Subject: Robot arms for technical colleges

Good morning,

Our agency equips the state's technical colleges and buys by public tender. We need 300 six-axis industrial robot arms a year, each on its own floor stand, so that trainees can learn machine loading and handling. Bids are scored mainly on price. We aim at 16,000 euros for arm and stand; the control cabinet is a separate lot.

The arm must carry 20 kg at its flange, gripper included, with the load's centre 100 mm out from the flange and 100 mm off its axis. The wrist centre must reach 1.5 m from the upright axis. About that axis we need at least 280° of travel at 120°/s or more. Repeatability should be ±0.1 mm. Trainees will run axes into the end of their travel at full speed; that should cost a cheap part, not a repair. Every axis must hold when power fails.

The workshops are dusty, with some coolant splash. Arms stand unplugged for ten weeks each summer and must still know their positions afterwards. Arm and stand together may weigh 400 kg and take 700 by 900 mm of floor, fixings included. The arm's mounting face should be 300 to 450 mm up.

The arm mounts with four M16 bolts on a 275 mm square. Colleges will swap arms between stands, and any arm must seat within 0.3 mm at those bolts. The tool flange is ISO 9409-1-40-4-M6. Please add a blank, at least 140 mm across, that colleges can drill for their own grippers. The cabinet supplies 220 V three-phase for 9.2 kW of motors, through two size 16 B heavy-duty connectors, one for power and one for signals.

We assume you have the usual robot builder's means: machining, gear cutting, grinding, sheet metal, welding and painting in house, and suppliers of castings, forgings, extrusions, mouldings, printed parts, heat treatment and drive components.

Regards,
Procurement, Vocational Training Agency

# The design

**Links and the load on the shoulder**

I start with reach. An arm that only just makes 1.5 m works there with its elbow straight, where it steers badly. I put the shoulder 130 mm ahead of the upright axis, make the upper arm 745 mm, and set the wrist centre 810 mm along and 140 mm above the elbow axis. Stretched, that is 130 + 745 + 822 = 1,697 mm. At 1.5 m the elbow still keeps nearly 60° of bend.

Full stretch is the worst case for holding. I estimate the upper arm at 44 kg, elbow 28, forearm 16, wrist 7 and flange end 3, drives included. With 20 kg set 100 mm beyond the flange, J2 must hold about 1,060 N m. A 3 kW motor through 145 to 1 gives 9.55 × 145 × 0.8 = 1,108 N m, so I rate J2 at 1,100 continuous and 3,000 peak. The elbow needs about 380 N m, and its reducer is rated at 412. Both margins are thin.

At the wrist the load's lever from J5 is √(229² + 100²) = 250 mm, or 49 N m. The wrist's own weight brings it to about 55, against 63 rated. J6 sees 196 N × 0.1 m = 20 N m against 25. J4 sees the same 55 against 70.

The cabinet's 9.2 kW is then shared out: 3 kW each for J1 and J2, 2 kW for J3 and three of 400 W for the wrist. That is three motor types for six axes, all standard frames, which suits the price.

I consider driving the elbow from the shoulder through a parallel link. That would spare J2 the elbow motor, 7.4 kg × 9.81 × 0.745 = 54 N m, but the link limits how far the forearm folds. The motor goes in the elbow. An upper arm on one side only, with the J2 motor across the turret from it, lets the elbow fold beside it through 189°. A fork would stand in the way.

**Cables through a turning base**

A motor on the J1 axis is the simplest drive, but it blocks the path along the axis, where cables move least. I stand the motor off the axis. Its 30-tooth pinion drives a 66-tooth gear round a 42 mm bore tube, and that gear turns a hollow 55 to 1 cycloidal reducer: 121 to 1 in all, or 149°/s at 3,000 rpm. The extra mesh costs little accuracy. Its 0.1 mm of backlash at 66 mm radius, divided by 55, is about 0.05 mm at full reach.

The reducer's bearing also carries the turret. J2's peak of 3,000 N m, plus the arm's weight on the 130 mm offset, tilts it with about 3,200 N m; the unit takes 4,400.

Two trunk cables hang free over 0.65 m, so ±160° twists them by 246° a metre. I specify torsion cores for 360. From a split box on the turret, a sleeved harness runs to the elbow, partly inside the upper arm, with a free loop at each joint. The forearm's leads pass through a liner on the J4 axis. The leads of the three small motors part at six keyed plugs under the rear cover, so a wrist motor can be changed without rewiring.

**Iron below, aluminium beyond**

Base, turret and upper arm are ductile iron; elbow, forearm and wrist are A356, because their mass hangs furthest from J2. At 300 a year, sand casting suits them, with cores for all but the wrist. The upper arm cut from solid would start as some 160 kg of metal to leave about 35. Casting asks for about 1.5° of draft and 3 mm of stock on machined faces. In the hollow shank, with 8 mm walls and 160 mm of height, J2's peak bends with about 25 MPa.

The stand could be cast too, but a weldment of hollow section and plate needs no pattern. Its 250 mm posts put the mounting face at 379 mm. A round and a diamond pin, 338 mm apart, locate the arm on it.

**A slim wrist**

Motors on the wrist itself would load J5 and widen the fork. I lay the J5 and J6 motors across the forearm and drive forward with a toothed belt under a cover on each side. J6's shaft passes through the wrist's pivot to a pair of mitre gears. The price is that J5's motion also turns J6, which the controller must correct. The wrist body is 110 mm wide in a 114 mm fork.

J4 is driven by a belt to a tube round the cables. Strain wave units, which have practically no backlash, serve all three wrist axes. The belts are tensioned by sliding each motor 3 mm in slots.

**What a trainee can break**

The stretched, loaded arm has about 170 kg m² about J1. At 145°/s that is 544 J, and with rotor and gears I estimate 670 J. A rubber buffer would throw much of this back. Instead a lug on the turret strikes a sliding block that folds one of two aluminium tubes, 18 mm across with 2 mm wall. J1's peak presses with 1,225 / 0.14 = 8.8 kN, while the tube should fold at 17 kN or more, so ordinary contact leaves it whole. Over about 33 mm I expect some 700 J. The 30 J left would be gone if the drive pushed on for 30 / 8.8 = 3 mm, sooner than it is sure to trip. The cabinet's lot must therefore hold J1 to 125°/s, where the blow is 670 × (125 / 145)² = 498 J and the drive has (700 − 498) / 8.8 = 23 mm in which to trip. It must also call for that trip, and for the current limit that holds J1 to 1,225 N m.

J2 to J4 have polyurethane buffers and stops sized for the drives' peak torque, which at J3 means about 13 kN with the forearm's weight. J5 and J6 have only the controller's limits. Before release, J2 to J4 need crush pieces in place of the buffers, each folding only above its own drive's peak and the loaded arm's weight together, and stronger stops to bear that force; J5 needs a hard stop built likewise. All four axes may lose some travel. The model doesn't have these changes yet: it still shows the buffers and present stops on J2 to J4, and no hard stop on J5. J6 has no cable to wind up and nothing on the arm to strike.

**Building and servicing**

The stand is welded first, then its top is faced and pinned. J1 goes together with the turret upside down: gear, bearing, reducer, tube, then base. The unit is set on the stand's pins and the J1 motor is lowered in, its pinion sliding into mesh on chamfered tooth ends. J2, the upper arm and the elbow follow. Wrist and forearm are built on a bench, their belts tensioned, and bolted on as one. Each cycloidal joint and the wrist's gear room has a grease inlet and outlet. Two lithium cells sit behind the connector panel, joined through diodes, so that one can be changed while the other keeps the positions.

**Against the brief**

- Payload, 20 kg at the stated offsets: within each drive's torque rating on estimated masses, but with only about 4% in hand at J2. To be tested.
- Reach: met, 1,697 mm.
- Base travel and speed: met, 320° and 125°/s.
- Repeatability, ±0.1 mm: to be tested.
- Run-ins at full speed: J1 should cost one tube, but the folding force needs a drop test, and the drive's trip a trial with the cabinet. Missed elsewhere: after a fast run-in on J2 to J4 the buffer is renewed and castings and reducer are inspected, and J5 and J6 have no hard stop.
- Holding without power: every motor has a brake; holding at full stretch is to be tested. The brakes' torque must first be specified: J2's has to hold 1,060 / 145 = 7.3 N m at the motor.
- Dust and splash: lip seals, O-rings, gaskets and covers are in place; to be tested.
- Ten weeks unplugged: met; one fresh cell lasts 2.4 Ah / 0.5 mA = 4,800 h, or 28 weeks. The cells also drain whenever the cabinet is off, so both must be changed yearly; together they last 9,600 h, and a year has 8,760.
- Mass: met on estimate, 325 to 350 kg.
- Floor space: met, 575 by 790 mm over the feet.
- Mounting height: met, 379 mm.
- Base bolts: met, four M16 on 275 mm.
- Swapping arms: met. Pin play and hole positions allow 0.08 mm at the round pin, and no more than 0.24 mm at any bolt.
- Tool flange: met, ISO 9409-1-40-4-M6.
- Gripper blank: met, 162 mm across. It takes about 2 kg of the payload with its adapter, and limits J5 to 115° each way instead of 130°.
- Supply: met, 220 V, 9.2 kW and two 16 B sockets.
- Price: not costed; arm and stand must be priced against the 16,000 euros before we bid. Standard motors in three types, sand castings, the welded stand and flat sheet lids serve it.

design.py (build123d, millimetres) builds the pieces and their assembly, and ends with product, the parts list, where each made piece names the folder of its shop programs. Its other words: bodies: what moves as one, the first standing still; joins: how the copies of a body hold; joints: a tree, each at 0 in the pose drawn; couples: gears, screws, belts and cables; cables: drawn only; order: each copy with the way it comes from, and how far; show: about six seconds of the product at work; stands: false if it is held, hung or bolted down; mounted: what a wall, door or bench holds; yearly: how many are made in a year; spec: the ratings, loads, sizes and flows of such a product; drives: what moves each axis; tools: tool points with their payload; tolerances: datums, sizes and fits that matter, by piece. Part 1 of 5:

FILE: design.py
import functools
import math
from bisect import bisect
from itertools import accumulate

from build123d import *


# ---------------------------------------------------------------- axes and pose
SHOULDER_X, SHOULDER_Z = -130, 430  # J2, from J1 and from the mounting face
ARM_L = 745  # J2 to J3
ELBOW_RISE = 140  # J3 to the J4 axis
FORE_L = 810  # J3 to the wrist centre, along J4
ARM_ANGLE, FORE_ANGLE, WRIST_ANGLE, TOOL_TURN = 62.7, 42.9, 188, 8  # upper arm above level and forearm below it; J6 from upright; the flange from its zero mark

# ---------------------------------------------------------------- shop sizes
STOCK, DRAFT = 3, 1.5  # machining allowance and draft of the castings
PLAY = 0.04  # of a located spigot, off the shaft
WIDE_PLAY = 0.16  # of the roll ring, which a dowel clocks, and of the bearing carrier, which floats into line
SLIDE = 0.03  # of a bearing ring that slides, off its shaft or on its seat, and of the tool flange's h8 spigot
TIGHT = 0.02  # of a pressed bearing or pin, off the hole
LEAD = 0.6  # lead-in chamfer of seats and spigots
PITCH = {3: 0.5, 4: 0.7, 5: 0.8, 6: 1, 8: 1.25, 10: 1.5, 12: 1.75, 16: 2}
TAP_DRILL = {3: 2.5, 4: 3.3, 5: 4.2, 6: 5, 8: 6.8, 10: 8.5, 12: 10.2, 16: 14}
CLEAR = {3: 3.4, 4: 4.5, 5: 5.5, 6: 6.6, 8: 9, 10: 11, 16: 18}
CAP_HEAD = {3: (5.5, 2.5), 4: (7, 3), 5: (8.5, 4), 6: (10, 5), 8: (13, 6), 10: (16, 8), 16: (24, 14)}  # ISO 4762: across, key
BUTTON_HEAD = {3: (5.7, 1.65, 2), 4: (7.6, 2.2, 2.5), 5: (9.5, 2.75, 3)}  # ISO 7380: across, high, key
DOWEL, DOWEL_DEPTH, KNOCK_OUT = 6, 15, 5  # the step in its hole shuts a dowel in
REDUCER_PIN, TOOL_PIN = (DOWEL_DEPTH, 9.5), (10, 12.5)  # shank, head: diamond pins clock a joint, and leave the centring to its spigot
DIAMONDS = {6: (1.8, 4.8), 10: (2.5, 8)}  # land and waist of a diamond pin's head
PLUG_D, PLUG_PITCH, PLUG_TAP = 8, 1, 12  # DIN 906 taper plug
MARK_W, MARK_DEPTH = 3, 2  # groove of a zero mark
EARTH_BOSS, EARTH_SPOT, EARTH_H, EARTH_TAP = 12, 14, 2, 8  # boss of an earth screw, spot-faced and left bare of paint

# ---------------------------------------------------------------- stand
SKID_W, SKID_H, SKID_PITCH, TUBE_WALL = 50, 90, 315, 4
DECK_X, DECK_Y, DECK_T, PLATE_EDGE = 575, 700, 15, 0.5  # cut edges are broken with a grinder
POST_W, POST_L, POST_PITCH = 75, 250, 240
RAIL_W = 55
TOP_W, TOP_T, TOP_EDGE = 500, 24, 1.5  # its top is faced after welding
TOP_CENTRES, TOP_CENTRE_D, TOP_CENTRE_DEPTH = 484, 6, 3  # centre marks
FOOT_W, FOOT_T, FOOT_H, FOOT_L, FOOT_HOLE, FOOT_HOLE_AT, FOOT_PITCH = 45, 6, 80, 55, 16, 35, 253
TOP_SPARE = [(108, 186), (160, 160), (190, 155), (185, 105), (208, 122)]  # spare M12 threads, in each quarter
DECK_Z = SKID_H + DECK_T
STAND_H = DECK_Z + POST_L + TOP_T

# ---------------------------------------------------------------- base
BASE_W, BASE_T, BASE_RELIEF, BASE_PAD, BASE_BOLTS = 325, 24, 8, 104, 275
BASE_PARTING, BASE_BLEND, BASE_WASHER = 20, 5, (16.2, 24.4, 3.5)
BASE_PIN, BASE_PIN_L, BASE_PIN_OUT, BASE_PINS = 10, 30, 12, [(-140, 95), (140, -95)]  # a round pin locates the base on the stand, and a diamond pin clocks it
BASE_LOCATOR, BASE_PIN_POSITION = (BASE_PIN_L - BASE_PIN_OUT, BASE_PIN_OUT, BASE_PIN, PLAY), 0.05  # of both: shank, head, across, play of the head; zone of their holes
FIELD_W, FIELD_Z, FIELD_DEPTH = 120, (55, 103), 2  # sunk field on the front
DRAIN_D, DRAIN_R, DRAIN_Z, DRAIN_O_RING = 6, 52, 131, 8  # grease way from the J1 output to the far side
CONE_D, CONE_TOP_D, CONE_H, BASE_WALL = 313, 286, 143, 9
BOX_X, BOX_W, BOX_STEP_X, BOX_H = 245, 226, 178, 165  # connector box
WINDOW_W, WINDOW_H, WINDOW_Z = 190, 112, 92
BASE_SEAT, BASE_BOSS_D, BASE_CEILING, BASE_EYE = 146, 186, 126, 84  # seat of the J1 output
ROOF_Z, ROOF_BLEND, BOSS_BLEND = BASE_CEILING - STOCK, 16, 4  # the roof is 20 thick from the boss to the wall
LINTEL_X, LINTEL_Z = (112, 166), 110  # beam that carries the roof across the mouth of the box
BASE_MOUTH, LID_D, LID_PCD, LID_Z, LID_T = 200, 230, 216, 6, 2  # opening underneath
# J1 stop: the turret's lug meets the dog of a block that can slide under two shoulder screws. The block's tongue hangs in a trough of the base, between two crush tubes.
# A tube bears the drive's peak unharmed, and folds when the stretched, loaded arm runs in at full speed.
STOP_X, STOP_Z, STOP_L, STOP_W, STOP_T, STOP_PITCH = 146, 144, 60, 120, 12, 40
STOP_DOG, STOP_TONGUE, STOP_STROKE = (22, 58, 22), (23, 18, 23), 35  # along x, along y, high
CRUSH_D, CRUSH_WALL, CRUSH_L, CRUSH_SUNK, STOP_PLAY = 18, 2, 50, 2, 0.1
TROUGH_W, TROUGH_L = 24, STOP_TONGUE[1] + 2 * (CRUSH_L - CRUSH_SUNK) + STOP_PLAY  # as deep as wide, with room for the tube's folds
SHOULDER_SCREW = (10, 8, 13, 16, 7)  # ISO 7379: shoulder, thread, its length, head across and high
NOTCH_X, NOTCH_W, NOTCH_Z = 210, 70, 156  # milled into the step behind the stop
PANEL_T, PANEL_W, PANEL_H = 4, 218, 138
GASKET_T, SOCKET_GASKET_T, SQUEEZED = 1.5, 1.25, 0.8  # flat gaskets, and the share of their thickness that is left when fitted
SOCKET_Y, SOCKET_HOLES, SOCKET_CUT = (-68, -8), (103, 32), (86, 35)  # heavy-duty connector, size 16 B
LABEL_X, LABEL_Z, LABEL_W, LABEL_H, LABEL_T = 191, 80, 100, 52, 0.8  # rating plate
BOARD_W, BOARD_H, BOARD_T, BOARD_AT, BOARD_GAP = 64, 38, 1.6, (56, 32), 10  # battery board
CELL_D, CELL_L, CELLS_AT, CLAMP_W, CLAMP_T, CLAMP_HOLES = 14.5, 50.5, (56, -22), 14, 2, 48  # backup cells

# ---------------------------------------------------------------- turret
TURRET_Z, DRUM_D, DRUM_TOP, SKIRT_D, SKIRT_Z, HEM_D, HEM_Z = 216, 270, 306, 286, (231, 248), 262, 222
DRUM_DRAFT, BULGE_BLEND = 1.1, 16
LEDGE_Y, LEDGE_Z = 80, 296  # the drum is lower where the arm's hub swings over it
CHEEK_D, CHEEK_Y, DISC_D, NECK_Y = 253, (-6, 94), 227, 76
SWEEP_R, SWEEP_CROWN, SWEEP_ANGLE = 205, 110, 76  # the neck's outside carries the cheek's rim on, down to the drum
LIP_Z, LIP_LEAN, LIP_R, LIP_CENTRE = 370, 27, 175, (-74, 439)  # its near edge leaves the cheek's face at this height; the inside of that lip
BAY_X, BAY_Y, BAY_Z = -121, 22, 354  # end, floor and top of the bay between lip and disc
RIB_X, RIB_W, RIB_FOOT = -116, 10, 36
J1_MOTOR_Z, J1_MOTOR_ANGLE, J2_MOTOR_Y, J2_SEAT = 315, -84.4, -29, 48
PAD_W = 136  # under the large motors
PLATFORM_W, PLATFORM_T, PLATFORM_CORNER, PLATFORM_HOLES, PLATFORM_TAP = 132, 13, 15, 78, 17  # of the J1 motor
GEAR_M, PINION_N, CENTRE_N, GEAR_Z, GEAR_W = 2, 30, 66, 242, 16  # first stage of J1
BACKLASH, TOOTH_END = 0.05, 1.5  # off each gear's teeth; chamfer of the ends that slide into mesh
GEAR_CENTRES = GEAR_M * (PINION_N + CENTRE_N) / 2
J1_MOTOR = (GEAR_CENTRES * math.cos(math.radians(J1_MOTOR_ANGLE)), GEAR_CENTRES * math.sin(math.radians(J1_MOTOR_ANGLE)))
GEAR_BEARING_Z, PINION_SEAL_Z = 272, 298
FLOAT = 1  # over the outer ring of the gear bearing, which slides in its seat: the reducer alone locates the centre gear
TUBE_D, TUBE_BORE, TUBE_FLANGE, TUBE_PCD, TUBE_TOP = 50, 42, 78, 67, 297  # cable tube
TRUNKS, BUSH_BORE = [(16, -8), (14, 9)], 36  # power and signal cable: across, y in the tube
TUBE_WAY, GROMMET_T = 58, 8  # cored way of the trunks over the tube, and the grommet that shuts it
LUG_X, LUG_L, LUG_W, LUG_Z = -140, 24, 30, 165
J2_STOP_R, J2_STOP_Y, J2_STOP_ANGLES, J2_DOG_R = 148, 78, (9, 262), 147  # stops round J2, from the rear
JUNCTION_AT, JUNCTION_SIZE, JUNCTION_FOOT = (88, 14), (56, 86, 72), 9  # box in which the harness branches
ENTRY_PITCH, ENTRY_W, ENTRY_T = 22, 21, 4  # its square cable grommets
BRACKET_AT, BRACKET_W, BRACKET_L, BRACKET_T, BRACKET_BEND, BRACKET_HOLES = (-55, 143, 222.5), 44, 62, 5, 6, (24, 50)  # holds the harness on the far side
PLUG_DISH, PLUG_DISH_DEPTH = 16, 1.5  # round the near grease plug
STOP_BOSS, STOP_SCREW, STOP_TAP, BUFFER_BORE, BUFFER_D, BUFFER_H = 32, 16, 28, 23, 44, 14  # a J2 stop is a screw's head in a buffer sleeve

# ---------------------------------------------------------------- upper arm
HUB_D, HEAD_D, SHANK_W = 254, 176, (162, 150)
ARM_Y, ARM_FACE, ARM_WALL = (100, 163), 97, 8
ARM_PARTING, ARM_PAD_Y = 122, 130
HUB_ROOM, HEAD_ROOM, ARM_FLOOR = 222, 146, 122  # pockets of the bolt circles
OVAL_X, OVAL_L, OVAL_W = 392, 86, 58
ARM_WINDOWS = [(255, 140, 50), (-82, 104, 38)]  # cable windows on the far side: from J2 and from the saddle, long, wide
ARM_CLIP_X, ARM_EARTH_AT = 160, (160, 42)  # harness clip and earth screw
SADDLE_AT, SADDLE_ANGLE, SADDLE_W = (490, 35), 27, 20  # clamp at the start of the elbow's loop
J3_DOG_R, J3_DOG_ANGLE = (96, 121), 28  # the pad under the elbow, to each side of the arm's centre line
CENTRE_BORE, CAP_DEPTH = 25, 12  # way to the end screw of the J2 and of the J3 motor, and its cap
WELL_D, WELL_DEPTH, ARM_PORT_R = 49, 5, 20  # grease leaves each reducer by its centre, into a well and out by a plug under the lid
ARM_VENT, ARM_VENT_AT = 4, (135, 48)
ARM_RIBS, ARM_RIB_Z, ARM_RIB_H = [(140, 400), (575, 655)], 64, 12  # on the far side: from, to
ARM_LID_Y, ARM_LID_T, HUB_LID_PCD, HEAD_LID_PCD = 164, 2, 232, 156

# ---------------------------------------------------------------- elbow
BARREL_D, BARREL_X, BARREL_BORE = 170, (-240, 128), 150
CUP_D, CUP_BORE, CUP_Y = 189, 173, (-108, 66)
SIDE_W, SIDE_X, SIDE_Y = 84, -185, -115  # pocket of the J4 motor
J3_MOTOR_Y = -38
TOP_PADS, TOP_PAD_L, TOP_PAD_W, TOP_PAD_Z = (-60, 55), 56, 32, 95
CONDUIT_AT, CONDUIT_D, CONDUIT_BORE, CONDUIT_BEND = (77, 80), 20, 15, 30
FITTING_AF, FITTING_L, FITTING_GRIP, FITTING_THREAD = 24, 17, 9, (20, 1.5, 8)  # at both ends of the conduit; thread: size, pitch, length
# J3 stops: the arm's dog meets a pad at either end of one cast arc, square on, so that the blow runs along the arc. The drive's peak and the loaded forearm press with 12.8 kN: 105 MPa at the arc's foot, which yields at 165.
J3_RANGE = (-9, 180)  # of the controller; the draft of arc and dog leaves 1.3 degrees more to the pads
J3_ARC_ROOT = 7  # fillet at its foot
J3_ARC_R, J3_ARC_Y, J3_PAD, J3_PAD_Y = (89, 126), 97, (25, 15, 6, 10), 85  # pad: across, high, thread, stud
GLAND_AT, GLAND_Y, GLAND_TURN, GLAND_SCREWS, GLAND_IN, GLAND_OUT = (0, 155), 90, -100, (34, 52), 16, 48  # harness socket on the far side
J4_SEAT, J4_PLATE_X, J4_PLATE_T, J4_POSTS, J4_LUG_W = -224, 45, 10, (44, 48), 12
ELBOW_LID_T = 2
RING_X, RING_PCD, RING_SPIGOT = (-262, -241), 148, 108
RING_SCREWS, RING_PIN, RING_PIN_L = (12, 65, 115, 168), (75.5, -140), 30  # degrees each side of the top; dowel: radius, degrees
J4_PIN, J4_PIN_L, J4_PIN_AT = 8, 30, (76.5, 90)  # stop pin: radius, degrees
J4_GROOVE, J4_GROOVE_DEPTH, J4_DOG, J4_PAD = 163, 12, 9, (6, 4, 11)  # stop groove: across, deep; the dog left in it, and its two pads
GUIDE_BORE, GUIDE_WALL, GUIDE_SCREWS = 61, 2.5, (29, 29)  # guard of the roll pulley
POWER_PLUG, SIGNAL_PLUG_D, LEAD_PLUG_L = (10, 11), 9, 30  # inline plugs of the three small motors
PLUG_PLAY, CATCH_Z, CATCH_L, CATCH_H = 0.3, 7.5, 2, 0.5  # their sprung catches, ramped both ways, click into grooves of the lead guide
PLUG_LANES, PLUG_ROWS = (43, 55), {"J4": -1, "J5": -14, "J6": -27}  # power and encoder; from the J4 axis
PLATE_EARTH_AT = (-33, 36)  # two earth screws on the roll motor plate
DRIVE_D, DRIVE_BORE, LINER_D, LINER_WALL = 40, 29, 25, 1.5
GUARD_D, GUARD_WALL, GUARD_L, GUARD_SUNK, GUARD_GLUE = 55, 1, 200, 3, 0.2  # standing tube that keeps the leads off the drive tube; it passes over the bearing, and is bonded into the motor plate
# Six M3 screws wedge a pair of taper rings between the roll pulley and the tube: 9 kN hold 35 N m without play, against 6.3 at the peak
LOCK_RINGS, LOCK_DEPTH, LOCK_PCD, THRUST_D, THRUST_T, THRUST_GAP = (35, 40, 7), 10, 46, 53, 3, 1

# ---------------------------------------------------------------- forearm and wrist
FORE_END = FORE_L + RING_X[0]
FORE_FLANGE_D, FORE_FLANGE_T = 170, 18
# Sections from the wrist to the J4 flange: x, half width, half height, fullness.
FORE_ROWS = [(-71, 104, 71, 8), (20, 104, 71, 8), (130, 104, 70, 6), (200, 103, 70, 5), (250, 99, 70, 4.4), (290, 87, 69, 4),
             (320, 78, 68, 3.6), (370, 68, 66, 2.7), (430, 63, 63, 2.1), (480, 62, 62, 2), (FORE_END - 6, 63, 63, 2)]
FORE_SIDE, FORE_FLOOR, FORK, FORK_X, FORE_WALL = 80, 66, 57, 114, 7  # cover face, floor behind it, inner face of the cheeks
FORE_WINDOW = (123, 278, 68)  # from, to, high
COVER_R, COVER_TAIL_R, COVER_TAIL_X, COVER_H, COVER_WALL, COVER_RIM = 70, 61, 250, 26, 4.5, 13
DISH_D, DISH_DEPTH = 106, 2
COVER_SCREWS = [(-63, 0), (0, 63), (0, -63), (122, 58.5), (122, -58.5), (243, 54), (243, -54)]
COVER_TAIL_SCREW = (304, 0)
EYE_X, EYE_Z = 174, 86
WRIST_X, WRIST_Y, WRIST_Z, WRIST_BACK = 118, 110, 66, 72
NOSE_T, NOSE_SCREWS = 24, [(50, 29), (32, 47)]
WRIST_BORE, WRIST_WEB = 68, 25
CARRIER_HOLE = 4.8  # ISO 273 coarse, so that the bearing carrier can float into line
FLANGE_D, FLANGE_T, FLANGE_SPIGOT, FLANGE_RECESS, FLANGE_PCD = 68, 10, 50, 25, 40  # ISO 9409-1-40-4-M6
FLANGE_Z = 129  # its spigot stands 6 clear of the screw heads
ADAPTER_D, ADAPTER_T, ADAPTER_RECESS, ADAPTER_PILOT = 72, 9, 5, 3
BAR_W, BAR_T, BAR_CORNER = 162, 27, 26  # the tool bar is a square plate with its corners cut off

# ---------------------------------------------------------------- belts and bevel pair
BELT_PITCH, BELT_W, BELT_LAND, BELT_BACK, BELT_TOOTH = 5, 9, 0.57, 1.15, 2.06  # HTD 5M
MOTOR_TEETH, WRIST_TEETH = 24, 30
ROLL_MOTOR_TEETH, ROLL_TEETH = 21, 36  # the belt passes inside the motor's screws, so that a key reaches all four when it is taut
ROLL_BELT_W, ROLL_PULLEY_W = 15, 18  # J4 pulls with 73 N at its rating and 219 N at its peak
BELTS = {"J4": (57, ROLL_MOTOR_TEETH, ROLL_TEETH), "J5": (90, MOTOR_TEETH, WRIST_TEETH), "J6": (120, MOTOR_TEETH, WRIST_TEETH)}  # teeth: belt, driving, driven
BELT_Y, PULLEY_W, PULLEY_BORE = 89, 12, 12
MOTOR_PLATE_T, MOTOR_PLATE_SCREWS, TAKE_UP = 6, (26, 82), 3  # a motor slides by TAKE_UP to tension its belt
PLATE_WASHER, ROLL_WASHER, ROLL_SCREW_SEAT = (5.3, 12, 1), (4.3, 9, 0.8), 5  # over the slots; J4's screw heads are sunk under its belt
NUT_BAR_T, NUT_BAR_EAR = 4, 3.5  # thickness and width of its back; from a thread's axis to the edges in the motor's flute
MITRE_M, MITRE_N, MITRE_BACK, MITRE_PIN = 2, 20, 33, 28

SERVO_W, SERVO_PCD, SERVO_SPIGOT, SERVO_FLANGE_T, SERVO_SHAFT, SERVO_SHAFT_L = 130, 145, 110, 12, 22, 55
SERVO_BODY, ELBOW_SERVO_BODY, SERVO_BRAKE_L, SERVO_ENCODER_L, SERVO_CAP_L = 137, 117, 24, 32, 29
SMALL_W, SMALL_PCD, SMALL_SPIGOT, SMALL_L, SMALL_SHAFT, SMALL_SHAFT_L, SMALL_FLANGE_T = 60, 70, 50, 114, 14, 30, 8
TERMINAL_BOX = (44, 38, 26)  # of a large motor: along it, across, high
# Reducers, z toward the output: flange (across, thick), its screws (size, count, circle), body (across, below the seat, above it),
# output (across, face above the seat), its screws (size, count, circle, thread depth), bore of the O-ring under the flange.
J1_GEAR = dict(flange=(230, 55), screws=(8, 16, 208), body=(182, 10, 60), out=(176, 70), bolts=(10, 12, 140, 18), ring=186)
J2_GEAR = dict(flange=(215, 24), screws=(8, 16, 200), body=(180, 20, 46), out=(168, 53), bolts=(10, 12, 130, 18), ring=182)
J3_GEAR = dict(flange=(159, 20), screws=(6, 16, 147), body=(128, 18, 27), out=(118, 34), bolts=(10, 8, 86, 18), ring=130)
J4_GEAR = dict(flange=(142, 10), screws=(5, 12, 130), body=(116, 32, 21), out=(100, 25), bolts=(6, 8, 78, 10))
J5_GEAR = dict(flange=(110, 8), screws=(4, 12, 100), body=(86, 7, 35), out=(72, 39), bolts=(5, 8, 56, 10))
J6_GEAR = dict(flange=(95, 8), screws=(3, 12, 84), body=(74, 26, 17), out=(67, 19), bolts=(4, 8, 58, 8))
OUTPUT_O_RING = 54  # round the centre bore of a cycloidal reducer, inside all screws and dowels
J1_INPUT, J4_INPUT, J6_INPUT = (54, 112, 100, 6, 13), (36, 62, 52, 4, 39), (21, 36, 28.5, 3, 32)  # bore, end, bolt circle, thread, below the seat

BEARINGS = {"6813": (65, 85, 10), "6808": (40, 52, 7), "6908": (40, 62, 12), "6902": (15, 28, 7)}  # bore, outside, width
FLOATING = ("6813", "6808", "6908")
SEALS = {"tube": (50, 72, 8), "pinion": (70, 90, 8), "input": (35, 52, 7), "cross": (15, 28, 7)}  # shaft, bore, width
SPIGOT_DEPTH, SHAFT_WAY = 7, 34  # recess for the large motors, and the depth of the bore under it

SLEEVE_D, CLIP_RISE = 30, 17.5  # sleeved harness along the upper arm, and its centre over a clip's seat
LOOP_Y = ARM_Y[1] + ARM_RIB_H + CLIP_RISE  # its two free loops pass outside the arm's ribs and lids

WAYS = {"+Z": (0, 0, 0), "-Z": (180, 0, 0), "+Y": (-90, 0, 0), "-Y": (90, 0, 0), "+X": (0, 90, 0), "-X": (0, -90, 0)}
UP, DOWN = (Align.CENTER, Align.CENTER, Align.MIN), (Align.CENTER, Align.CENTER, Align.MAX)
CUT = Mode.SUBTRACT


# ================================================================ places and features
def at(x=0, y=0, z=0, way="+Z", turn=0):
    """A place whose own z points the given way."""
    return Location((x, y, z), WAYS[way]) * Rot(0, 0, turn)


def polar(r, degrees):
    return r * math.cos(math.radians(degrees)), r * math.sin(math.radians(degrees))


def ring(place, pcd, count, start=0):
    return [place * Pos(*polar(pcd / 2, start + 360 * k / count)) for k in range(count)]


def corners(place, x, y):
    return [place * Pos(i * x / 2, j * y / 2) for i in (-1, 1) for j in (-1, 1)]


def up(place, z):
    return place * Pos(0, 0, z)


def turned_over(place, z=0):
    """The same axis, looking the other way from height z."""
    return place * at(z=z, way="-Z")


def case_holes(place, gear):
    return ring(place, gear["screws"][2], gear["screws"][1], 180 / gear["screws"][1])


def output_holes(place, gear):
    return ring(place, gear["bolts"][2], gear["bolts"][1], 180 / gear["bolts"][1])


def output_dowel(place, gear):
    return place * Pos(gear["bolts"][2] / 2, 0)


def spun(profile):
    """A solid of revolution about z from (diameter, z) corners; a third number breaks that corner."""
    points = []
    for before, corner, after in zip([profile[-1], *profile], profile, [*profile[1:], profile[0]]):
        here = Vector(corner[0] / 2, 0, corner[1])
        points += [here + (Vector(p[0] / 2, 0, p[1]) - here).normalized() * corner[2] for p in (before, after)] if len(corner) > 2 else [here]
    return Solid.revolve(Face(Wire.make_polygon(points)), 360, Axis.Z)


class Turned(BasePartObject):
    def __init__(self, profile, mode=Mode.ADD):
        super().__init__(spun(profile), mode=mode)


class Tapped(BasePartObject):
    """A tapped hole, blind with its tap drill and point unless through; `above` clears an uneven face."""

    def __init__(self, size, depth, through=False, above=0):
        drill, floor = TAP_DRILL[size], depth + 3 * PITCH[size]
        end = [(0, -depth)] if through else [(drill, -depth), (drill, -floor), (0, -floor - 0.18 * drill)]
        super().__init__(spun([(0, above), (size, above), (size, -depth), *end]), mode=CUT)


class Port(BasePartObject):
    """A grease way of this depth, tapped for its plug."""

    def __init__(self, depth):
        drill = PLUG_D - PLUG_PITCH
        super().__init__(spun([(0, 1), (PLUG_D, 1), (PLUG_D, -PLUG_TAP), (drill, -PLUG_TAP), (drill, -depth), (0, -depth)]), mode=CUT)


class Seat(BasePartObject):
    """A bored seat with its lead-in."""

    def __init__(self, d, depth):
        super().__init__(spun([(0, 0), (d + 2 * LEAD, 0), (d, -LEAD), (d, -depth), (0, -depth)]), mode=CUT)


class Faced(BasePartObject):
    """All within the circle is cut away down to this face."""

    def __init__(self, d, height=2 * STOCK):
        super().__init__(Solid.make_cylinder(d / 2, height), mode=CUT)


class Boss(BasePartObject):
    """A drafted round boss (or, subtracted, pocket) from z = 0; d is across its top."""

    def __init__(self, d, height, edge=0, draft=DRAFT, mode=Mode.ADD):
        cone = Solid.make_cone(d / 2 + height * math.tan(math.radians(draft)), d / 2, height)
        super().__init__(cone.fillet(edge, cone.edges().sort_by(Axis.Z)[-1:]) if edge else cone, mode=mode)


def drafted(sketch, up, down=0, edge=0, draft=DRAFT):
    """A sketch on the parting, drawn with draft to either side; `edge` rounds the two ends."""
    face, sides = sketch.face(), []
    for height, way in ((up, 1), (down, -1)):
        if height:
            along = face.normal_at() * way
            side = Solid.extrude_taper(face if way > 0 else -face, along * height, draft)
            sides.append(side.fillet(edge, side.faces().sort_by(Axis((0, 0, 0), along))[-1].edges()) if edge else side)
    return sides[0].fuse(*sides[1:]) if len(sides) > 1 else sides[0]


def outline(plane, points, radius=0):
    """A closed outline on a plane; a third number gives a corner its own radius."""
    with BuildSketch(plane) as shape:
        area = sum(a[0] * b[1] - a[1] * b[0] for a, b in zip(points, [*points[1:], points[0]]))
        Polygon(*[p[:2] for p in (points if area > 0 else points[::-1])], align=None)
        for p in points:
            if r := (p[2] if len(p) > 2 else radius):
                fillet(shape.vertices().sort_by_distance((*p[:2], 0))[0], r)
    return shape.sketch


def panel(place, w, h, radius):
    return outline(Plane(place), [(-w / 2, -h / 2), (w / 2, -h / 2), (w / 2, h / 2), (-w / 2, h / 2)], radius)


def slot(place, length, width):
    with BuildSketch(Plane(place)) as shape:
        SlotOverall(length, width)
    return shape.sketch


def zero_mark(place, length):
    """A zero mark that is milled: it starts at the place and runs along its x."""
    extrude(slot(place * Pos(length / 2), length + MARK_W, MARK_W), -MARK_DEPTH, mode=CUT)


def cast_mark(place, length):
    """A zero mark that is cast: a vee along the place's x, sunk under it."""
    extrude(outline(Plane(place * at(way="+X", turn=90)), [(0, -MARK_DEPTH), (MARK_W, MARK_DEPTH), (-MARK_W, MARK_DEPTH)]), length, mode=CUT)


def teardrop(place, r0, r1, length):
    """Two circles and their common tangents."""
    lean = math.degrees(math.acos((r0 - r1) / length))
    (a, b), (c, d) = polar(r0, lean), polar(r1, lean)
    with BuildSketch(Plane(place)) as shape:
        with BuildLine():
            ThreePointArc((a, b), (-r0, 0), (a, -b))
            Line((a, -b), (length + c, -d))
            ThreePointArc((length + c, -d), (length + r1, 0), (length + c, d))
            Line((length + c, d), (a, b))
        make_face()
    return shape.sketch


def section(x, half_y, half_z, n):
    """The outline across X at x: an ellipse for n = 2, nearly square for 8, leaning in from z = 0 for draft."""
    edges = []
    for high in (half_z, -half_z):
        lean, turns = math.tan(math.radians(DRAFT)) * half_z, [k * math.pi / 400 for k in range(401)]
        rise = [abs(math.sin(t)) ** (2 / n) if 0 < k < 400 else 0 for k, t in enumerate(turns)]
        fine = [Vector(x, (half_y - lean * r) * math.copysign(abs(math.cos(t)) ** (2 / n), math.cos(t)), high * r) for t, r in zip(turns, rise)]
        run = [0, *accumulate((b - a).length for a, b in zip(fine, fine[1:]))]
        spots = [(bisect(run, s := run[-1] * k / 12) - 1, s) for k in range(1, 12)]
        points = [fine[0], *(fine[i] + (fine[i + 1] - fine[i]) * ((s - run[i]) / (run[i + 1] - run[i])) for i, s in spots), fine[-1]]
        ways = [Vector(0, -lean, way * high).normalized() * (run[-1] / 12) for way in (1, -1)]
        edges.append(Edge.make_spline(points, ways, parameters=list(range(13)), scale=False))
    return Wire(edges)


def lofted(rows, nose=0, count=36):
    """A smooth solid through rows (x, half width, half height, fullness), resampled at even steps; `nose` closes the start as a barrel about y."""
    if nose:
        x, y, z, n = rows[0]
        rows = [(x + nose * (1 - math.sqrt(1 - f * f)), y, z * f, n) for f in (0.12, 0.2, 0.3, 0.4, 0.5, 0.6, 0.7, 0.8, 0.87, 0.93, 0.97, 0.99, 1)] + rows[1:]
    steps = [math.hypot(b[0] - a[0], max(abs(b[1] - a[1]), abs(b[2] - a[2]))) for a, b in zip(rows, rows[1:])]
    rates = [[(v - u) / h for u, v in zip(a, b)] for a, b, h in zip(rows, rows[1:], steps)]
    slopes = [rates[0], *([2 * p * q / (p + q) if p * q > 0 else 0 for p, q in zip(a, b)] for a, b in zip(rates, rates[1:])), rates[-1]]
    wires = []
    for i in range(count):
        s, k = i * sum(steps) / (count - 1), 0
        while k < len(steps) - 1 and s > steps[k]:
            s, k = s - steps[k], k + 1
        t, h = s / steps[k], steps[k]
        wires.append(section(*[(1 + 2 * t) * (1 - t) ** 2 * a + t * (1 - t) ** 2 * h * p + t * t * (3 - 2 * t) * b + t * t * (t - 1) * h * q
                               for a, b, p, q in zip(rows[k], rows[k + 1], slopes[k], slopes[k + 1])]))
    return Solid.make_loft(wires)


def pitch_radius(teeth):
    return teeth * BELT_PITCH / (2 * math.pi)


def belt_centres(teeth, driving, driven):
    """The centre distance at which a belt of so many teeth lies taut on the motor's pulley and the driven one."""
    big, small, centres = pitch_radius(driven), pitch_radius(driving), teeth * BELT_PITCH / 2
    for _ in range(20):
        a = math.asin((big - small) / centres)
        centres = (teeth * BELT_PITCH - big * (math.pi + 2 * a) - small * (math.pi - 2 * a)) / (2 * math.cos(a))
    return centres


# Link frames: y is the same in all; x runs along the link, toward the elbow in the forearm.
BASE = Pos(0, 0, STAND_H)
ARM = BASE * Location((SHOULDER_X, 0, SHOULDER_Z), (0, -ARM_ANGLE, 0))
ELBOW = ARM * Location((ARM_L, 0, 0), (0, ARM_ANGLE - FORE_ANGLE, 0))
FORE = ELBOW * Pos(-FORE_L, 0, ELBOW_RISE)
WRIST = FORE * Rot(0, FORE_ANGLE + WRIST_ANGLE, 0)
TOOL = WRIST * Rot(0, 0, TOOL_TURN)

# Seats of the drives, each in the frame of the link that carries it.
J1_CASE = at(z=TURRET_Z, way="-Z")
J2_CASE = at(SHOULDER_X, J2_SEAT, SHOULDER_Z, "+Y")
J3_CASE = at(y=CUP_Y[1], way="+Y")
J4_CASE = at(J4_SEAT, 0, ELBOW_RISE, "-X")
J5_CASE = at(y=FORE_FLOOR + J5_GEAR["flange"][1], way="-Y")
J6_CASE = at(z=WRIST_Z + NOSE_T)
J4_CENTRES, J5_CENTRES, J6_CENTRES = (belt_centres(*teeth) for teeth in BELTS.values())
J1_SERVO = at(*J1_MOTOR, J1_MOTOR_Z, "-Z", 90)
J2_SERVO = at(SHOULDER_X, J2_MOTOR_Y, SHOULDER_Z, "+Y", 90)
J3_SERVO = at(y=J3_MOTOR_Y, way="+Y")
J4_SERVO = at(J4_PLATE_X, -J4_CENTRES, ELBOW_RISE, "+X", 90)
J5_SERVO = at(J5_CENTRES, FORE_FLOOR, 0, "+Y")
J6_SERVO = at(J6_CENTRES, -FORE_FLOOR, 0, "-Y")


# ================================================================ base
BASE_BOLT_HOLES = corners(at(z=BASE_T - 1), BASE_BOLTS, BASE_BOLTS)
PANEL_FACE = at(BOX_X, 0, WINDOW_Z, "+X", 90)
PANEL_HOLES = [PANEL_FACE * Pos(i * (PANEL_W / 2 - 7), j * (PANEL_H / 2 - 12)) for i in (-1, 1) for j in (-1, 0, 1)]
JACKING_HOLES = ring(at(z=BASE_SEAT), BASE_EYE + 20, 4, 45)  # to push the reducer off its seat
LOCATING_FACE = at(-BASE_W / 2, way="-X")
LID_HOLES = ring(at(z=LID_Z, way="-Z"), LID_PCD, 6, 30)
STOP_FOOT = at(STOP_X, 0, STOP_Z)
STOP_SLOTS = [at(i * STOP_PITCH / 2, turn=90) for i in (-1, 1)]
STOP_HOLES, STOP_THREAD = [STOP_FOOT * place for place in STOP_SLOTS], 15
STOP_PAD_END = STOP_X + STOP_L / 2 + 0.5
BASE_PIN_HOLES = [at(*spot, 0, "-Z") for spot in BASE_PINS]
BASE_EARTH = at(BOX_STEP_X + 10 + EARTH_H, -35, 140.5, "+X", 90)  # behind the panel
LABEL_FACE = Location((LABEL_X, -BOX_W / 2, BASE_PARTING), (90 - DRAFT, 0, 0)) * Pos(0, LABEL_Z - BASE_PARTING)
LABEL_HOLES = [LABEL_FACE * Pos(i * (LABEL_W / 2 - 4), 0) for i in (-1, 1)]
J1_OUTPUT = J1_CASE * Pos(0, 0, J1_GEAR["out"][1])
J1_BOLTS = output_holes(J1_OUTPUT * Pos(0, 0, BASE_SEAT - BASE_CEILING), J1_GEAR)


def cone_radius(z):
    return (CONE_D + (CONE_TOP_D - CONE_D) * (z - BASE_PARTING) / (CONE_H - BASE_PARTING)) / 2


DRAIN_TOP, BASE_PLUG = at(0, DRAIN_R, BASE_SEAT), at(0, cone_radius(DRAIN_Z), DRAIN_Z, "+Y")
DRAIN_L, BASE_MARK = cone_radius(DRAIN_Z) - DRAIN_R + DRAIN_D / 2, at(-CONE_TOP_D / 2 - 0.5, 0, CONE_H + 1, "-X", 180)


def stop_trough():
    return panel(STOP_FOOT, TROUGH_W, TROUGH_L, 3.05)


def step_notch():
    return panel(at(NOTCH_X - 25, 0, NOTCH_Z), 50, NOTCH_W, 9)


@functools.cache
def base_blank():
    """The outside as cast, parted just under the top of the foot."""
    parting, rear = at(z=BASE_PARTING), BOX_X + 2 * STOCK
    with BuildPart() as base:
        with BuildSketch(Plane.XZ):
            Polygon((0, BASE_PARTING), (CONE_D / 2, BASE_PARTING), (CONE_TOP_D / 2, CONE_H), (0, CONE_H), align=None)
        revolve(axis=Axis.Z)
        box = drafted(panel(parting * Pos(rear / 2), rear, BOX_W, 7), BOX_H - BASE_PARTING)
        add(box - extrude(outline(Plane.XZ, [(-9, CONE_H), (BOX_STEP_X - 1, CONE_H), (BOX_STEP_X, BOX_H + 1), (-9, BOX_H + 1)]), BOX_W, both=True, mode=Mode.PRIVATE))
        fillet([e for e in base.edges(Select.NEW) if e.bounding_box().size.Z > CONE_H / 2], 30)
        fillet([e for e in base.edges().filter_by_position(Axis.Z, CONE_H - 0.1, CONE_H + 0.1) if e.center().X < BOX_STEP_X - 5], 6)
        fillet(base.faces().sort_by(Axis.Z)[-1].edges(), 3)
        add(drafted(panel(parting * Pos(-1), BASE_W + 2, BASE_W, 8), BASE_T + 1 - BASE_PARTING, BASE_PARTING - BASE_RELIEF))
        fillet([e for e in base.edges(Select.NEW).filter_by_position(Axis.Z, BASE_T + 0.9, BASE_T + 1.1)], BASE_BLEND)
        (low, high), middle = FIELD_Z, at(-BASE_W / 2, 0, sum(FIELD_Z) / 2, "+X", 90)  # the field runs out at its top, for draft
        skin = spun([(2 * (cone_radius(low) - FIELD_DEPTH), low), (BASE_W, low), (BASE_W, high), (2 * cone_radius(high) + 0.2, high)])
        add(skin & extrude(panel(middle, FIELD_W, high - low, 4), 40, mode=Mode.PRIVATE), mode=CUT)
        cast_mark(BASE_MARK, 18)
        for place in corners(at(z=BASE_RELIEF + 1, way="-Z"), BASE_W - BASE_PAD - 1, BASE_W - BASE_PAD - 1):
            add(drafted(panel(place, BASE_PAD, BASE_PAD, 7.5), BASE_RELIEF + 1 + STOCK))
        with Locations(at(z=BASE_RELIEF + 1, way="-Z")):
            Boss(LID_D, 3 + STOCK)
        with Locations(at(z=CONE_H - 1)):
            Boss(BASE_BOSS_D, BASE_SEAT + 5 + STOCK - CONE_H)
        fillet(base.edges(Select.NEW), BOSS_BLEND)
        add(drafted(panel(at(STOP_X + 4, 0, CONE_H - 1), STOP_L + 10, STOP_W + 8, 5), STOP_Z + STOCK - CONE_H + 1))
    return base.part


@functools.cache
def base_room():
    """The core: the room in the cone and the box, open below, above and at the rear."""
    floor, roof, wall = BASE_T - 2, CONE_H - BASE_WALL, 2 * BASE_WALL
    with BuildPart() as room:
        Turned([(0, -STOCK), (BASE_MOUTH, -STOCK), (BASE_MOUTH, floor), (CONE_D - wall, floor), (2 * cone_radius(ROOF_Z) - wall - 4, ROOF_Z), (BASE_EYE, ROOF_Z), (BASE_EYE, BOX_H), (0, BOX_H)])
        for z, blend in ((floor, 6), (ROOF_Z, ROOF_BLEND)):
            fillet(room.edges().filter_by(GeomType.CIRCLE).filter_by_position(Axis.Z, z - 0.1, z + 0.1).sort_by(SortBy.RADIUS)[-1], blend)
        extrude(panel(at(60, 0, (floor + roof + 6) / 2, "+X", 90), BOX_W - wall - 4, roof - floor - 8, 8), BOX_X - 76)
        (near, far), half = LINTEL_X, BOX_W / 2
        extrude(outline(Plane.XZ, [(55, CONE_H), (55, ROOF_Z), (near - 24, ROOF_Z, 20), (near, LINTEL_Z, 20), (far, LINTEL_Z, 10), (far + 20, CONE_H)]), half, both=True, mode=CUT)
        extrude(panel(PANEL_FACE * Pos(0, 0, 12), WINDOW_W, WINDOW_H, 8), BOX_STEP_X - BOX_X - 2)
        with Locations(up(BASE_EARTH, -EARTH_H)):
            Boss(EARTH_BOSS, EARTH_H + STOCK, mode=CUT)
    return room.part


def make_base():
    with BuildPart() as base:
        add(base_blank())
        add(base_room(), mode=CUT)
        Box(2 * BASE_W, 2 * BASE_W, 2 * STOCK, align=DOWN, mode=CUT)  # mounting face
        with Locations(at(z=LID_Z, way="-Z")):
            Faced(LID_D + 4, LID_Z)
        with Locations(PANEL_FACE, LOCATING_FACE):
            Box(2 * BOX_W, 2 * BOX_W, 20, align=UP, mode=CUT)
        with Locations((STOP_PAD_END - 35, 0, STOP_Z)):
            Box(70, STOP_W + 20, 2 * STOCK, align=UP, mode=CUT)
        extrude(stop_trough(), -TROUGH_W, mode=CUT)
        extrude(step_notch(), BOX_H - NOTCH_Z, mode=CUT)
        with Locations(at(z=BASE_SEAT + 4)):
            Faced(BASE_BOSS_D + 4)
            Seat(J1_GEAR["out"][0], 4)
        with Locations(BASE_BOLT_HOLES):
            Faced(30)
            Hole(CLEAR[16] / 2, BASE_T + 1)
        with Locations(J1_BOLTS):
            Faced(20)
            Cylinder(CLEAR[10] / 2, BASE_SEAT - BASE_CEILING, align=DOWN, mode=CUT)
        with Locations(output_dowel(J1_OUTPUT, J1_GEAR)):
            Faced(DOWEL - TIGHT, DOWEL_DEPTH)
            Faced(KNOCK_OUT, 30)
        with Locations(JACKING_HOLES):
            Tapped(8, BASE_SEAT - BASE_CEILING + STOCK + 1, through=True)
        with Locations(PANEL_HOLES):
            Tapped(5, 10)
        with Locations(LID_HOLES):
            Tapped(4, 8)
        with Locations(STOP_HOLES):
            Tapped(SHOULDER_SCREW[1], STOP_THREAD)
        with Locations(LABEL_HOLES):
            Tapped(3, 6)
        with Locations(BASE_PIN_HOLES):
            Hole(BASE_PIN / 2, BASE_PIN_OUT + 2)
        with Locations(BASE_EARTH):
            Faced(EARTH_SPOT)
            Tapped(4, EARTH_TAP)
        with Locations(DRAIN_TOP):
            Cylinder(DRAIN_D / 2, BASE_SEAT - DRAIN_Z, align=DOWN, mode=CUT)
        with Locations(BASE_PLUG):
            Port(DRAIN_L)
    return base.part


# ================================================================ turret
SHOULDER = at(SHOULDER_X, 0, SHOULDER_Z, "-Y")
SIDE_PADS = [at(*polar(DRUM_D / 2 + 4, a), 267, "+Z", a) * at(way="+X", turn=90) for a in (-137, -43)]
SIDE_PAD_HOLES = [hole for pad in SIDE_PADS for hole in corners(pad, 34, 18)]
MOTOR_PAD_HOLES = [at(J1_MOTOR[0] + i * PLATFORM_HOLES / 2, J1_MOTOR[1] - PLATFORM_W / 2, J1_MOTOR_Z - PLATFORM_T / 2, "-Y") for i in (-1, 1)]
J2_BUFFERS = [at(SHOULDER_X + x, J2_STOP_Y, SHOULDER_Z + z, "+Y") for x, z in (polar(J2_STOP_R, a) for a in J2_STOP_ANGLES)]
JUNCTION = at(*JUNCTION_AT, J1_MOTOR_Z)
JUNCTION_HOLES = [JUNCTION * Pos(0, j * (JUNCTION_SIZE[1] / 2 + JUNCTION_FOOT)) for j in (-1, 1)]
BRACKET = at(*BRACKET_AT)
BRACKET_SCREWS = [at(i * BRACKET_HOLES[0] / 2, 0, BRACKET_HOLES[1], "+Y") for i in (-1, 1)]
PINION_BULGE, J1_PAD_EDGE = 116, J2_MOTOR_Y - 1
TURRET_PLUGS = [at(*J1_MOTOR, 266, "+Z", -90) * at(PINION_BULGE / 2 - PLUG_DISH_DEPTH, way="+X"), at(*polar(DRUM_D / 2, 70), 260, "+Z", 70) * at(way="+X")]
CHEEK_PLUG = SHOULDER * Rot(0, 0, -8) * at(CHEEK_D / 2 - 0.5, 0, -17, "+X")
LUG_END = at(LUG_X, 0, LUG_Z, "-Z")
LUG_MARK, LUG_MARK_L = LUG_END * at(-LUG_L / 2, turn=180), 8  # zero mark of J1, over the one in the base
GEAR_SEAT, TUBE_SEAL_SEAT = (BEARINGS["6813"][1] + SLIDE, BEARINGS["6813"][2] + FLOAT), (SEALS["tube"][1], SEALS["tube"][2] + 1)  # across, deep
GRIP_X = 129
GRIP_ROOT = at(GRIP_X + 8, 0, HEM_Z - 4, "-Z")
CHEEK_HOLE = SHOULDER * Pos(*polar(100, 41), -CHEEK_Y[0])


def servo_holes(place):
    return ring(turned_over(place), SERVO_PCD, 4, 45)


def servo_seat(place, seal, seal_depth, thread=15):
    """What a large motor needs: its spigot's recess, the seat of the lip seal, and its four threads."""
    with Locations(turned_over(place)):
        Seat(SERVO_SPIGOT, SPIGOT_DEPTH)
    with Locations(turned_over(place, SPIGOT_DEPTH)):
        Seat(seal[1], seal_depth - SPIGOT_DEPTH)
        Cylinder(seal[0] / 2 + 3, SHAFT_WAY, align=DOWN, mode=CUT)
    with Locations(servo_holes(place)):
        Tapped(8, thread)

@functools.cache
def turret_drum():
    """The drum with its skirt, the bulge round the pinion, the platform of the J1 motor, and the rib that flares on to it from the J2 motor's pad."""
    case, (mx, my), half, slope = J1_GEAR["flange"][0] + 2, J1_MOTOR, PLATFORM_W / 2, math.tan(math.radians(DRUM_DRAFT))
    with BuildPart() as drum:
        with BuildSketch(Plane.XY.offset(HEM_Z)):
            Circle(DRUM_D / 2)
            with Locations(J1_MOTOR):
                Circle(PINION_BULGE / 2)
        extrude(amount=J1_MOTOR_Z - HEM_Z)
        fillet([e for e in drum.edges().filter_by(Axis.Z) if e.center().Y < my - 1], BULGE_BLEND)
        low, high = SKIRT_Z[1] - 5, DRUM_TOP + 1
        add(drafted(panel(at(0, 0, (low + high) / 2, "-Y"), 2 * SKIRT_D, high - low, 0), SKIRT_D, SKIRT_D, draft=DRUM_DRAFT), mode=Mode.INTERSECT)
        extrude(outline(Plane.YZ, [(LEDGE_Y - 6, J1_MOTOR_Z), (LEDGE_Y, LEDGE_Z + 0.5, 4), (DRUM_D / 2 + 1, LEDGE_Z - 1), (DRUM_D / 2 + 1, J1_MOTOR_Z)]), DRUM_D, both=True, mode=CUT)
        skirt = spun([(0, LUG_Z), (case, LUG_Z), (case, HEM_Z - 3), (HEM_D, HEM_Z), (HEM_D, SKIRT_Z[0] - 2), (SKIRT_D, SKIRT_Z[0]), (SKIRT_D, SKIRT_Z[1] - 1), (DRUM_D - 4, SKIRT_Z[1] + 1), (0, SKIRT_Z[1] + 1)])
        add(skirt & drafted(panel(at(0, 0, TURRET_Z - STOCK - 2 + 50, "-Y"), 2 * SKIRT_D, 100, 0), SKIRT_D, SKIRT_D, draft=DRUM_DRAFT))
        rise = 2 * (half - my) * slope
        block = drafted(panel(at(mx, 0, J1_MOTOR_Z + (STOCK - PLATFORM_T) / 2, "-Y"), PLATFORM_W + rise, PLATFORM_T + STOCK + rise, 2), half - my, 42, draft=DRUM_DRAFT)
        for i in (-1, 1):
            block = block.split(Plane((mx + i * (half - PLATFORM_CORNER), my - half, 0), z_dir=(i, -1, 0)), Keep.BOTTOM)
        add(block)
        flare = [(RIB_FOOT / 2, DRUM_TOP - 6), (RIB_FOOT / 2, DRUM_TOP + 1), (RIB_W / 2 + 2, DRUM_TOP + 16, 40), (RIB_W / 2, 366)]
        rib = drafted(outline(Plane.XZ, [(RIB_X + i * x, *rest) for i in (1, -1) for x, *rest in flare[::i]]), 50, BAY_Y + 1)
        side = outline(Plane.YZ, [(BAY_Y + 2, 370), (-24, 370), (-26, 322, 30), (-48, DRUM_TOP - 7), (BAY_Y + 2, DRUM_TOP - 7)])
        add(rib & extrude(side, DRUM_D, both=True, mode=Mode.PRIVATE) & Solid.make_cylinder(DRUM_D / 2 - 1, SHOULDER_Z))
    return drum.part


def bay_outline(grown=0):
    """Between the lip and the disc, on the cheek's face."""
    with BuildSketch(Plane.XZ.offset(-CHEEK_Y[0])) as bay:
        with Locations(LIP_CENTRE):
            Circle(LIP_R + grown)
        with Locations((SHOULDER_X, SHOULDER_Z)):
            Circle(DISC_D / 2 - grown, mode=CUT)
        with Locations((BAY_X + grown, BAY_Z + grown)):
            Rectangle(CHEEK_D, CHEEK_D, align=Align.MAX, mode=Mode.INTERSECT)
        fillet(vertices(), 3)
    return bay.sketch


def turret_bay():
    """The core of the bay, which reaches past the parting."""
    return drafted(bay_outline(), 0, BAY_Y - CHEEK_Y[0]) - turret_drum()


def turret_neck():
    """The cheek, and the crowned neck that sweeps from its rim down to the drum and stands out as a lip on the motor's side."""
    rim, lean, face = CHEEK_D / 2, math.radians(DRAFT), CHEEK_Y[0]
    centre = at(SHOULDER_X - rim + SWEEP_R + 0.2, 0, SHOULDER_Z, turn=180)
    with BuildPart() as neck:
        with BuildSketch(Plane(centre)):
            with BuildLine():
                crown = JernArc((SWEEP_R, 0), (-math.sin(lean), math.cos(lean)), SWEEP_CROWN, 42)
                Polyline(crown @ 1, (SWEEP_R / 2, (crown @ 1).Y), (SWEEP_R / 2, -NECK_Y), (SWEEP_R - NECK_Y * math.tan(lean), -NECK_Y), crown @ 0)
            make_face()
        revolve(axis=Axis(centre.position, (0, -1, 0)), revolution_arc=SWEEP_ANGLE)
        foot = (face - (LIP_Z - HEM_Z) * math.tan(math.radians(LIP_LEAN)), HEM_Z)
        extrude(outline(Plane.YZ, [(face, SHOULDER_Z + 1), (face, LIP_Z, 120), foot, (-DRUM_D, HEM_Z), (-DRUM_D, SHOULDER_Z + 1)]), DRUM_D, both=True, mode=CUT)
        on_rim = lambda p: math.hypot(p.X - centre.position.X, p.Z - SHOULDER_Z) > SWEEP_R - 40 and abs(p.Y) > 5
        fillet([e for e in neck.edges() if e.length > 5 and on_rim(e @ 0) and on_rim(e @ 1)], 3)  # both long edges of the sweep
        with BuildSketch(Plane(SHOULDER), mode=Mode.PRIVATE) as disc:
            Circle(rim)
        add(drafted(disc.sketch, -face, CHEEK_Y[1], edge=3))
        add(drafted(outline(Plane.XZ, [(RIB_X, 386), (RIB_X, SKIRT_Z[1]), (-60, SKIRT_Z[1]), (-46, 310, 60), (-14, 386)]), 4, NECK_Y))
        with Locations(at(LIP_CENTRE[0], face - DRUM_D / 2, LIP_CENTRE[1], "+Y")):
            Boss(2 * LIP_R, DRUM_D / 2, mode=CUT)
    return neck.part


@functools.cache
def turret_blank():
    """The outside as cast, parted on y = 0."""
    rim = CHEEK_D / 2
    with BuildPart() as turret:
        add(turret_neck())
        # Lifting eye, and two sunk panels beside the motor pad
        add(drafted(outline(Plane.XZ, [(-95, 547), (-60, 440), (5, 425, 5), (7, 547, 16)]), 3, 19))
        eye = outline(Plane.XZ.offset(4), [(-50, 532), (-13.5, 491), (-13, 532, 9)], 2)
        add(drafted(eye, 0, 26, draft=-DRAFT), mode=CUT)
        for turn in (90, 180):
            with BuildSketch(Plane(SHOULDER * Pos(0, 0, -CHEEK_Y[0]) * Rot(0, 0, turn)), mode=Mode.PRIVATE) as sunk:
                Circle(DISC_D / 2)
                split(bisect_by=Plane.YZ.offset(88))
                fillet(sunk.vertices(), 3)
            add(drafted(sunk.sketch, 0, -CHEEK_Y[0] - 0.5, draft=5), mode=CUT)
        add(drafted(panel(SHOULDER, PAD_W + 2, PAD_W + 2, 16), STOCK - J2_MOTOR_Y))
        fillet(turret.edges(Select.NEW), 3)
        add(turret_drum())
        # Zero mark, and the bosses of the J2 stops; a web ties the rear one to the cheek
        add(drafted(panel(SHOULDER * Pos(-12, rim + 4), 12, 22, 2), 0, 70))
        for buffer, foot in zip(J2_BUFFERS, (0, NECK_Y - 2)):
            with Locations(up(buffer, foot - J2_STOP_Y)):
                Boss(STOP_BOSS, J2_STOP_Y + STOCK - foot, draft=1.2)
        add(drafted(slot(SHOULDER * Rot(0, 0, J2_STOP_ANGLES[0]) * Pos(J2_STOP_R - 16), 60, 28), 0, NECK_Y - 4))
        # Platform of the junction, side pads and the stop lug
        add(drafted(panel(at(JUNCTION_AT[0] - 6, 0, J1_MOTOR_Z - 12, "-Y"), JUNCTION_SIZE[0] + 18, 33, 4), 46, 78))
        with Locations(TURRET_PLUGS[0]):
            Cone(PLUG_DISH / 2, PLUG_DISH / 2 + 1.5, 2 * PLUG_DISH_DEPTH, align=UP, mode=CUT)
        add(drafted(panel(at(BRACKET_AT[0], 0, BRACKET_AT[2] + BRACKET_HOLES[1], "+Y"), BRACKET_W + 8, 34, 5), BRACKET_AT[1]))  # pad of the harness bracket
        for pad in SIDE_PADS:
            side = math.copysign(1, pad.position.X)
            block = drafted(panel(at(side * 98, 0, pad.position.Z - 1, "-Y"), 52, 48, 4), 125)
            add(block.split(Plane(pad), Keep.BOTTOM))
        lug = [(LUG_X - LUG_L / 2, LUG_Z - STOCK), (LUG_X + LUG_L / 2, LUG_Z - STOCK), (LUG_X + LUG_L / 2, 207), (-119, 207), (-119, 262), (LUG_X - LUG_L / 2, 262)]
        add(drafted(outline(Plane.XZ, lug, 2), LUG_W / 2, LUG_W / 2))
        add(drafted(panel(at(GRIP_X, 0, (LUG_Z - STOCK + SKIRT_Z[1] - 4) / 2, "-Y"), 16, SKIRT_Z[1] - 4 - LUG_Z + STOCK, 2), LUG_W / 2, LUG_W / 2))  # for the vise, milled off
        # The pocket of the J2 reducer draws with the far half
        with Locations(J2_CASE):
            Turned([(0, 50), (2 * rim - 24, 50), (2 * rim - 27, STOCK, 3), (J2_GEAR["body"][0] - 5, STOCK), (J2_GEAR["body"][0] - 7, -28), (J2_GEAR["body"][0] - 30, -42), (0, -46)], mode=CUT)
    return turret.part


@functools.cache
def turret_room():
    """The core: the grease room of the J1 gears, open below and round the cable tube."""
    bore, roof = J1_GEAR["body"][0] - 2 * STOCK, LEDGE_Z - 10
    with BuildPart() as room:
        Turned([(0, TURRET_Z - 12), (bore, TURRET_Z - 12), (bore, GEAR_Z - 3), (DRUM_D - 30, GEAR_Z - 3, 4), (DRUM_D - 30, roof, 4), (112, roof),
                (104, GEAR_BEARING_Z - STOCK), (TUBE_WAY, GEAR_BEARING_Z - STOCK), (TUBE_WAY, J1_MOTOR_Z + 12), (0, J1_MOTOR_Z + 12)])
        with Locations((*J1_MOTOR, GEAR_Z - 4)):
            Cylinder(SEALS["pinion"][0] / 2 + 5, roof - GEAR_Z + 5, align=UP)
    return room.part


def make_turret():
    with BuildPart() as turret:
        add(turret_blank())
        add([turret_room(), turret_bay()], mode=CUT)
        with Locations(J1_CASE):
            Faced(J1_GEAR["flange"][0] + 4, 12)
            Seat(J1_GEAR["body"][0], J1_GEAR["body"][1] + 2)
        with Locations(LUG_END, GRIP_ROOT):
            Faced(LUG_W + 14, 70)
        extrude(slot(LUG_MARK * Pos(MARK_W / 2), 2 * MARK_W, MARK_W), -LUG_MARK_L, mode=CUT)
        with Locations(at(z=GEAR_BEARING_Z, way="-Z")):
            Faced(110)
            Seat(*GEAR_SEAT)
        with Locations(at(z=GEAR_BEARING_Z + GEAR_SEAT[1], way="-Z")):
            Seat(*TUBE_SEAL_SEAT)
        with Locations((J1_MOTOR[0], J1_PAD_EDGE, J1_MOTOR_Z)):
            Box(PAD_W + 40, PAD_W + 16, 12, align=(Align.CENTER, Align.MAX, Align.MIN), mode=CUT)
        with Locations(JUNCTION):
            Box(JUNCTION_SIZE[0] + 8, JUNCTION_SIZE[1] + 60, 12, align=UP, mode=CUT)
        with Locations(turned_over(J2_SERVO)):
            Box(PAD_W + 8, PAD_W + 8, 2 * STOCK, align=UP, mode=CUT)
        with Locations(J2_CASE):
            Faced(J2_GEAR["flange"][0] + 4)
            Seat(J2_GEAR["body"][0], J2_GEAR["body"][1] + 2)
        servo_seat(J1_SERVO, SEALS["pinion"], J1_MOTOR_Z - PINION_SEAL_Z, PLATFORM_TAP)
        servo_seat(J2_SERVO, SEALS["input"], SPIGOT_DEPTH + 9)
        with Locations(case_holes(J1_CASE, J1_GEAR)):
            Tapped(8, 13)
        with Locations(case_holes(J2_CASE, J2_GEAR)):
            Tapped(8, 18)
        with Locations(SIDE_PAD_HOLES + MOTOR_PAD_HOLES):
            Tapped(6, 8)
        with Locations([BRACKET * hole for hole in BRACKET_SCREWS]):
            Tapped(6, 11)
        with Locations(JUNCTION_HOLES + [CHEEK_HOLE]):
            Tapped(5, 10)
        with Locations(J2_BUFFERS):
            Faced(STOP_BOSS + 2)
            Tapped(STOP_SCREW, STOP_TAP)
        with Locations(TURRET_PLUGS):
            Port(20)
        with Locations(CHEEK_PLUG):
            Port(46)
    return turret.part


# ================================================================ upper arm
J2_OUTPUT, J3_OUTPUT = at(y=J2_SEAT + J2_GEAR["out"][1], way="+Y"), at(ARM_L, CUP_Y[1] + J3_GEAR["out"][1], 0, "+Y")
J2_BOLTS, J3_BOLTS = (output_holes(at(x, ARM_FLOOR, 0, "+Y"), gear) for x, gear in ((0, J2_GEAR), (ARM_L, J3_GEAR)))
ARM_LIDS = [(at(0, ARM_LID_Y, 0, "+Y"), HUB_LID_PCD), (at(ARM_L, ARM_LID_Y, 0, "+Y"), HEAD_LID_PCD)]
ARM_LID_HOLES = [hole for place, pcd in ARM_LIDS for hole in ring(place, pcd, 6, 30)]
ARM_PAD = Rot(0, -57, 0) * at(HUB_D / 2 + 13, ARM_PAD_Y, 0, "+X")
ARM_GATE = at(ARM_L + HEAD_D / 2 - 2, ARM_PARTING, 0, "+X")  # flat where the gate is milled off
ARM_CLIP, SADDLE = at(ARM_CLIP_X, ARM_Y[1] + ARM_RIB_H, 0, "+Y"), at(SADDLE_AT[0], ARM_Y[1] + ARM_RIB_H, SADDLE_AT[1], "+Y", -SADDLE_ANGLE)
CLIP_HOLE = Pos(0, SLEEVE_D / 2 + 12)
SADDLE_HOLES = [CLIP_HOLE, CLIP_HOLE.inverse()]
ARM_CLIP_HOLES = [ARM_CLIP * CLIP_HOLE, *[SADDLE * hole for hole in SADDLE_HOLES]]
ARM_EARTH = at(ARM_EARTH_AT[0], ARM_Y[1] + EARTH_H, ARM_EARTH_AT[1], "+Y")
ARM_PLUGS, ARM_PORT_L = [at(x - ARM_PORT_R, ARM_FLOOR + STOCK, 0, "+Y") for x in (0, ARM_L)], ARM_FLOOR - ARM_FACE - STOCK
ARM_VENT_HOLE = at(ARM_VENT_AT[0], ARM_Y[0], ARM_VENT_AT[1], "-Y")
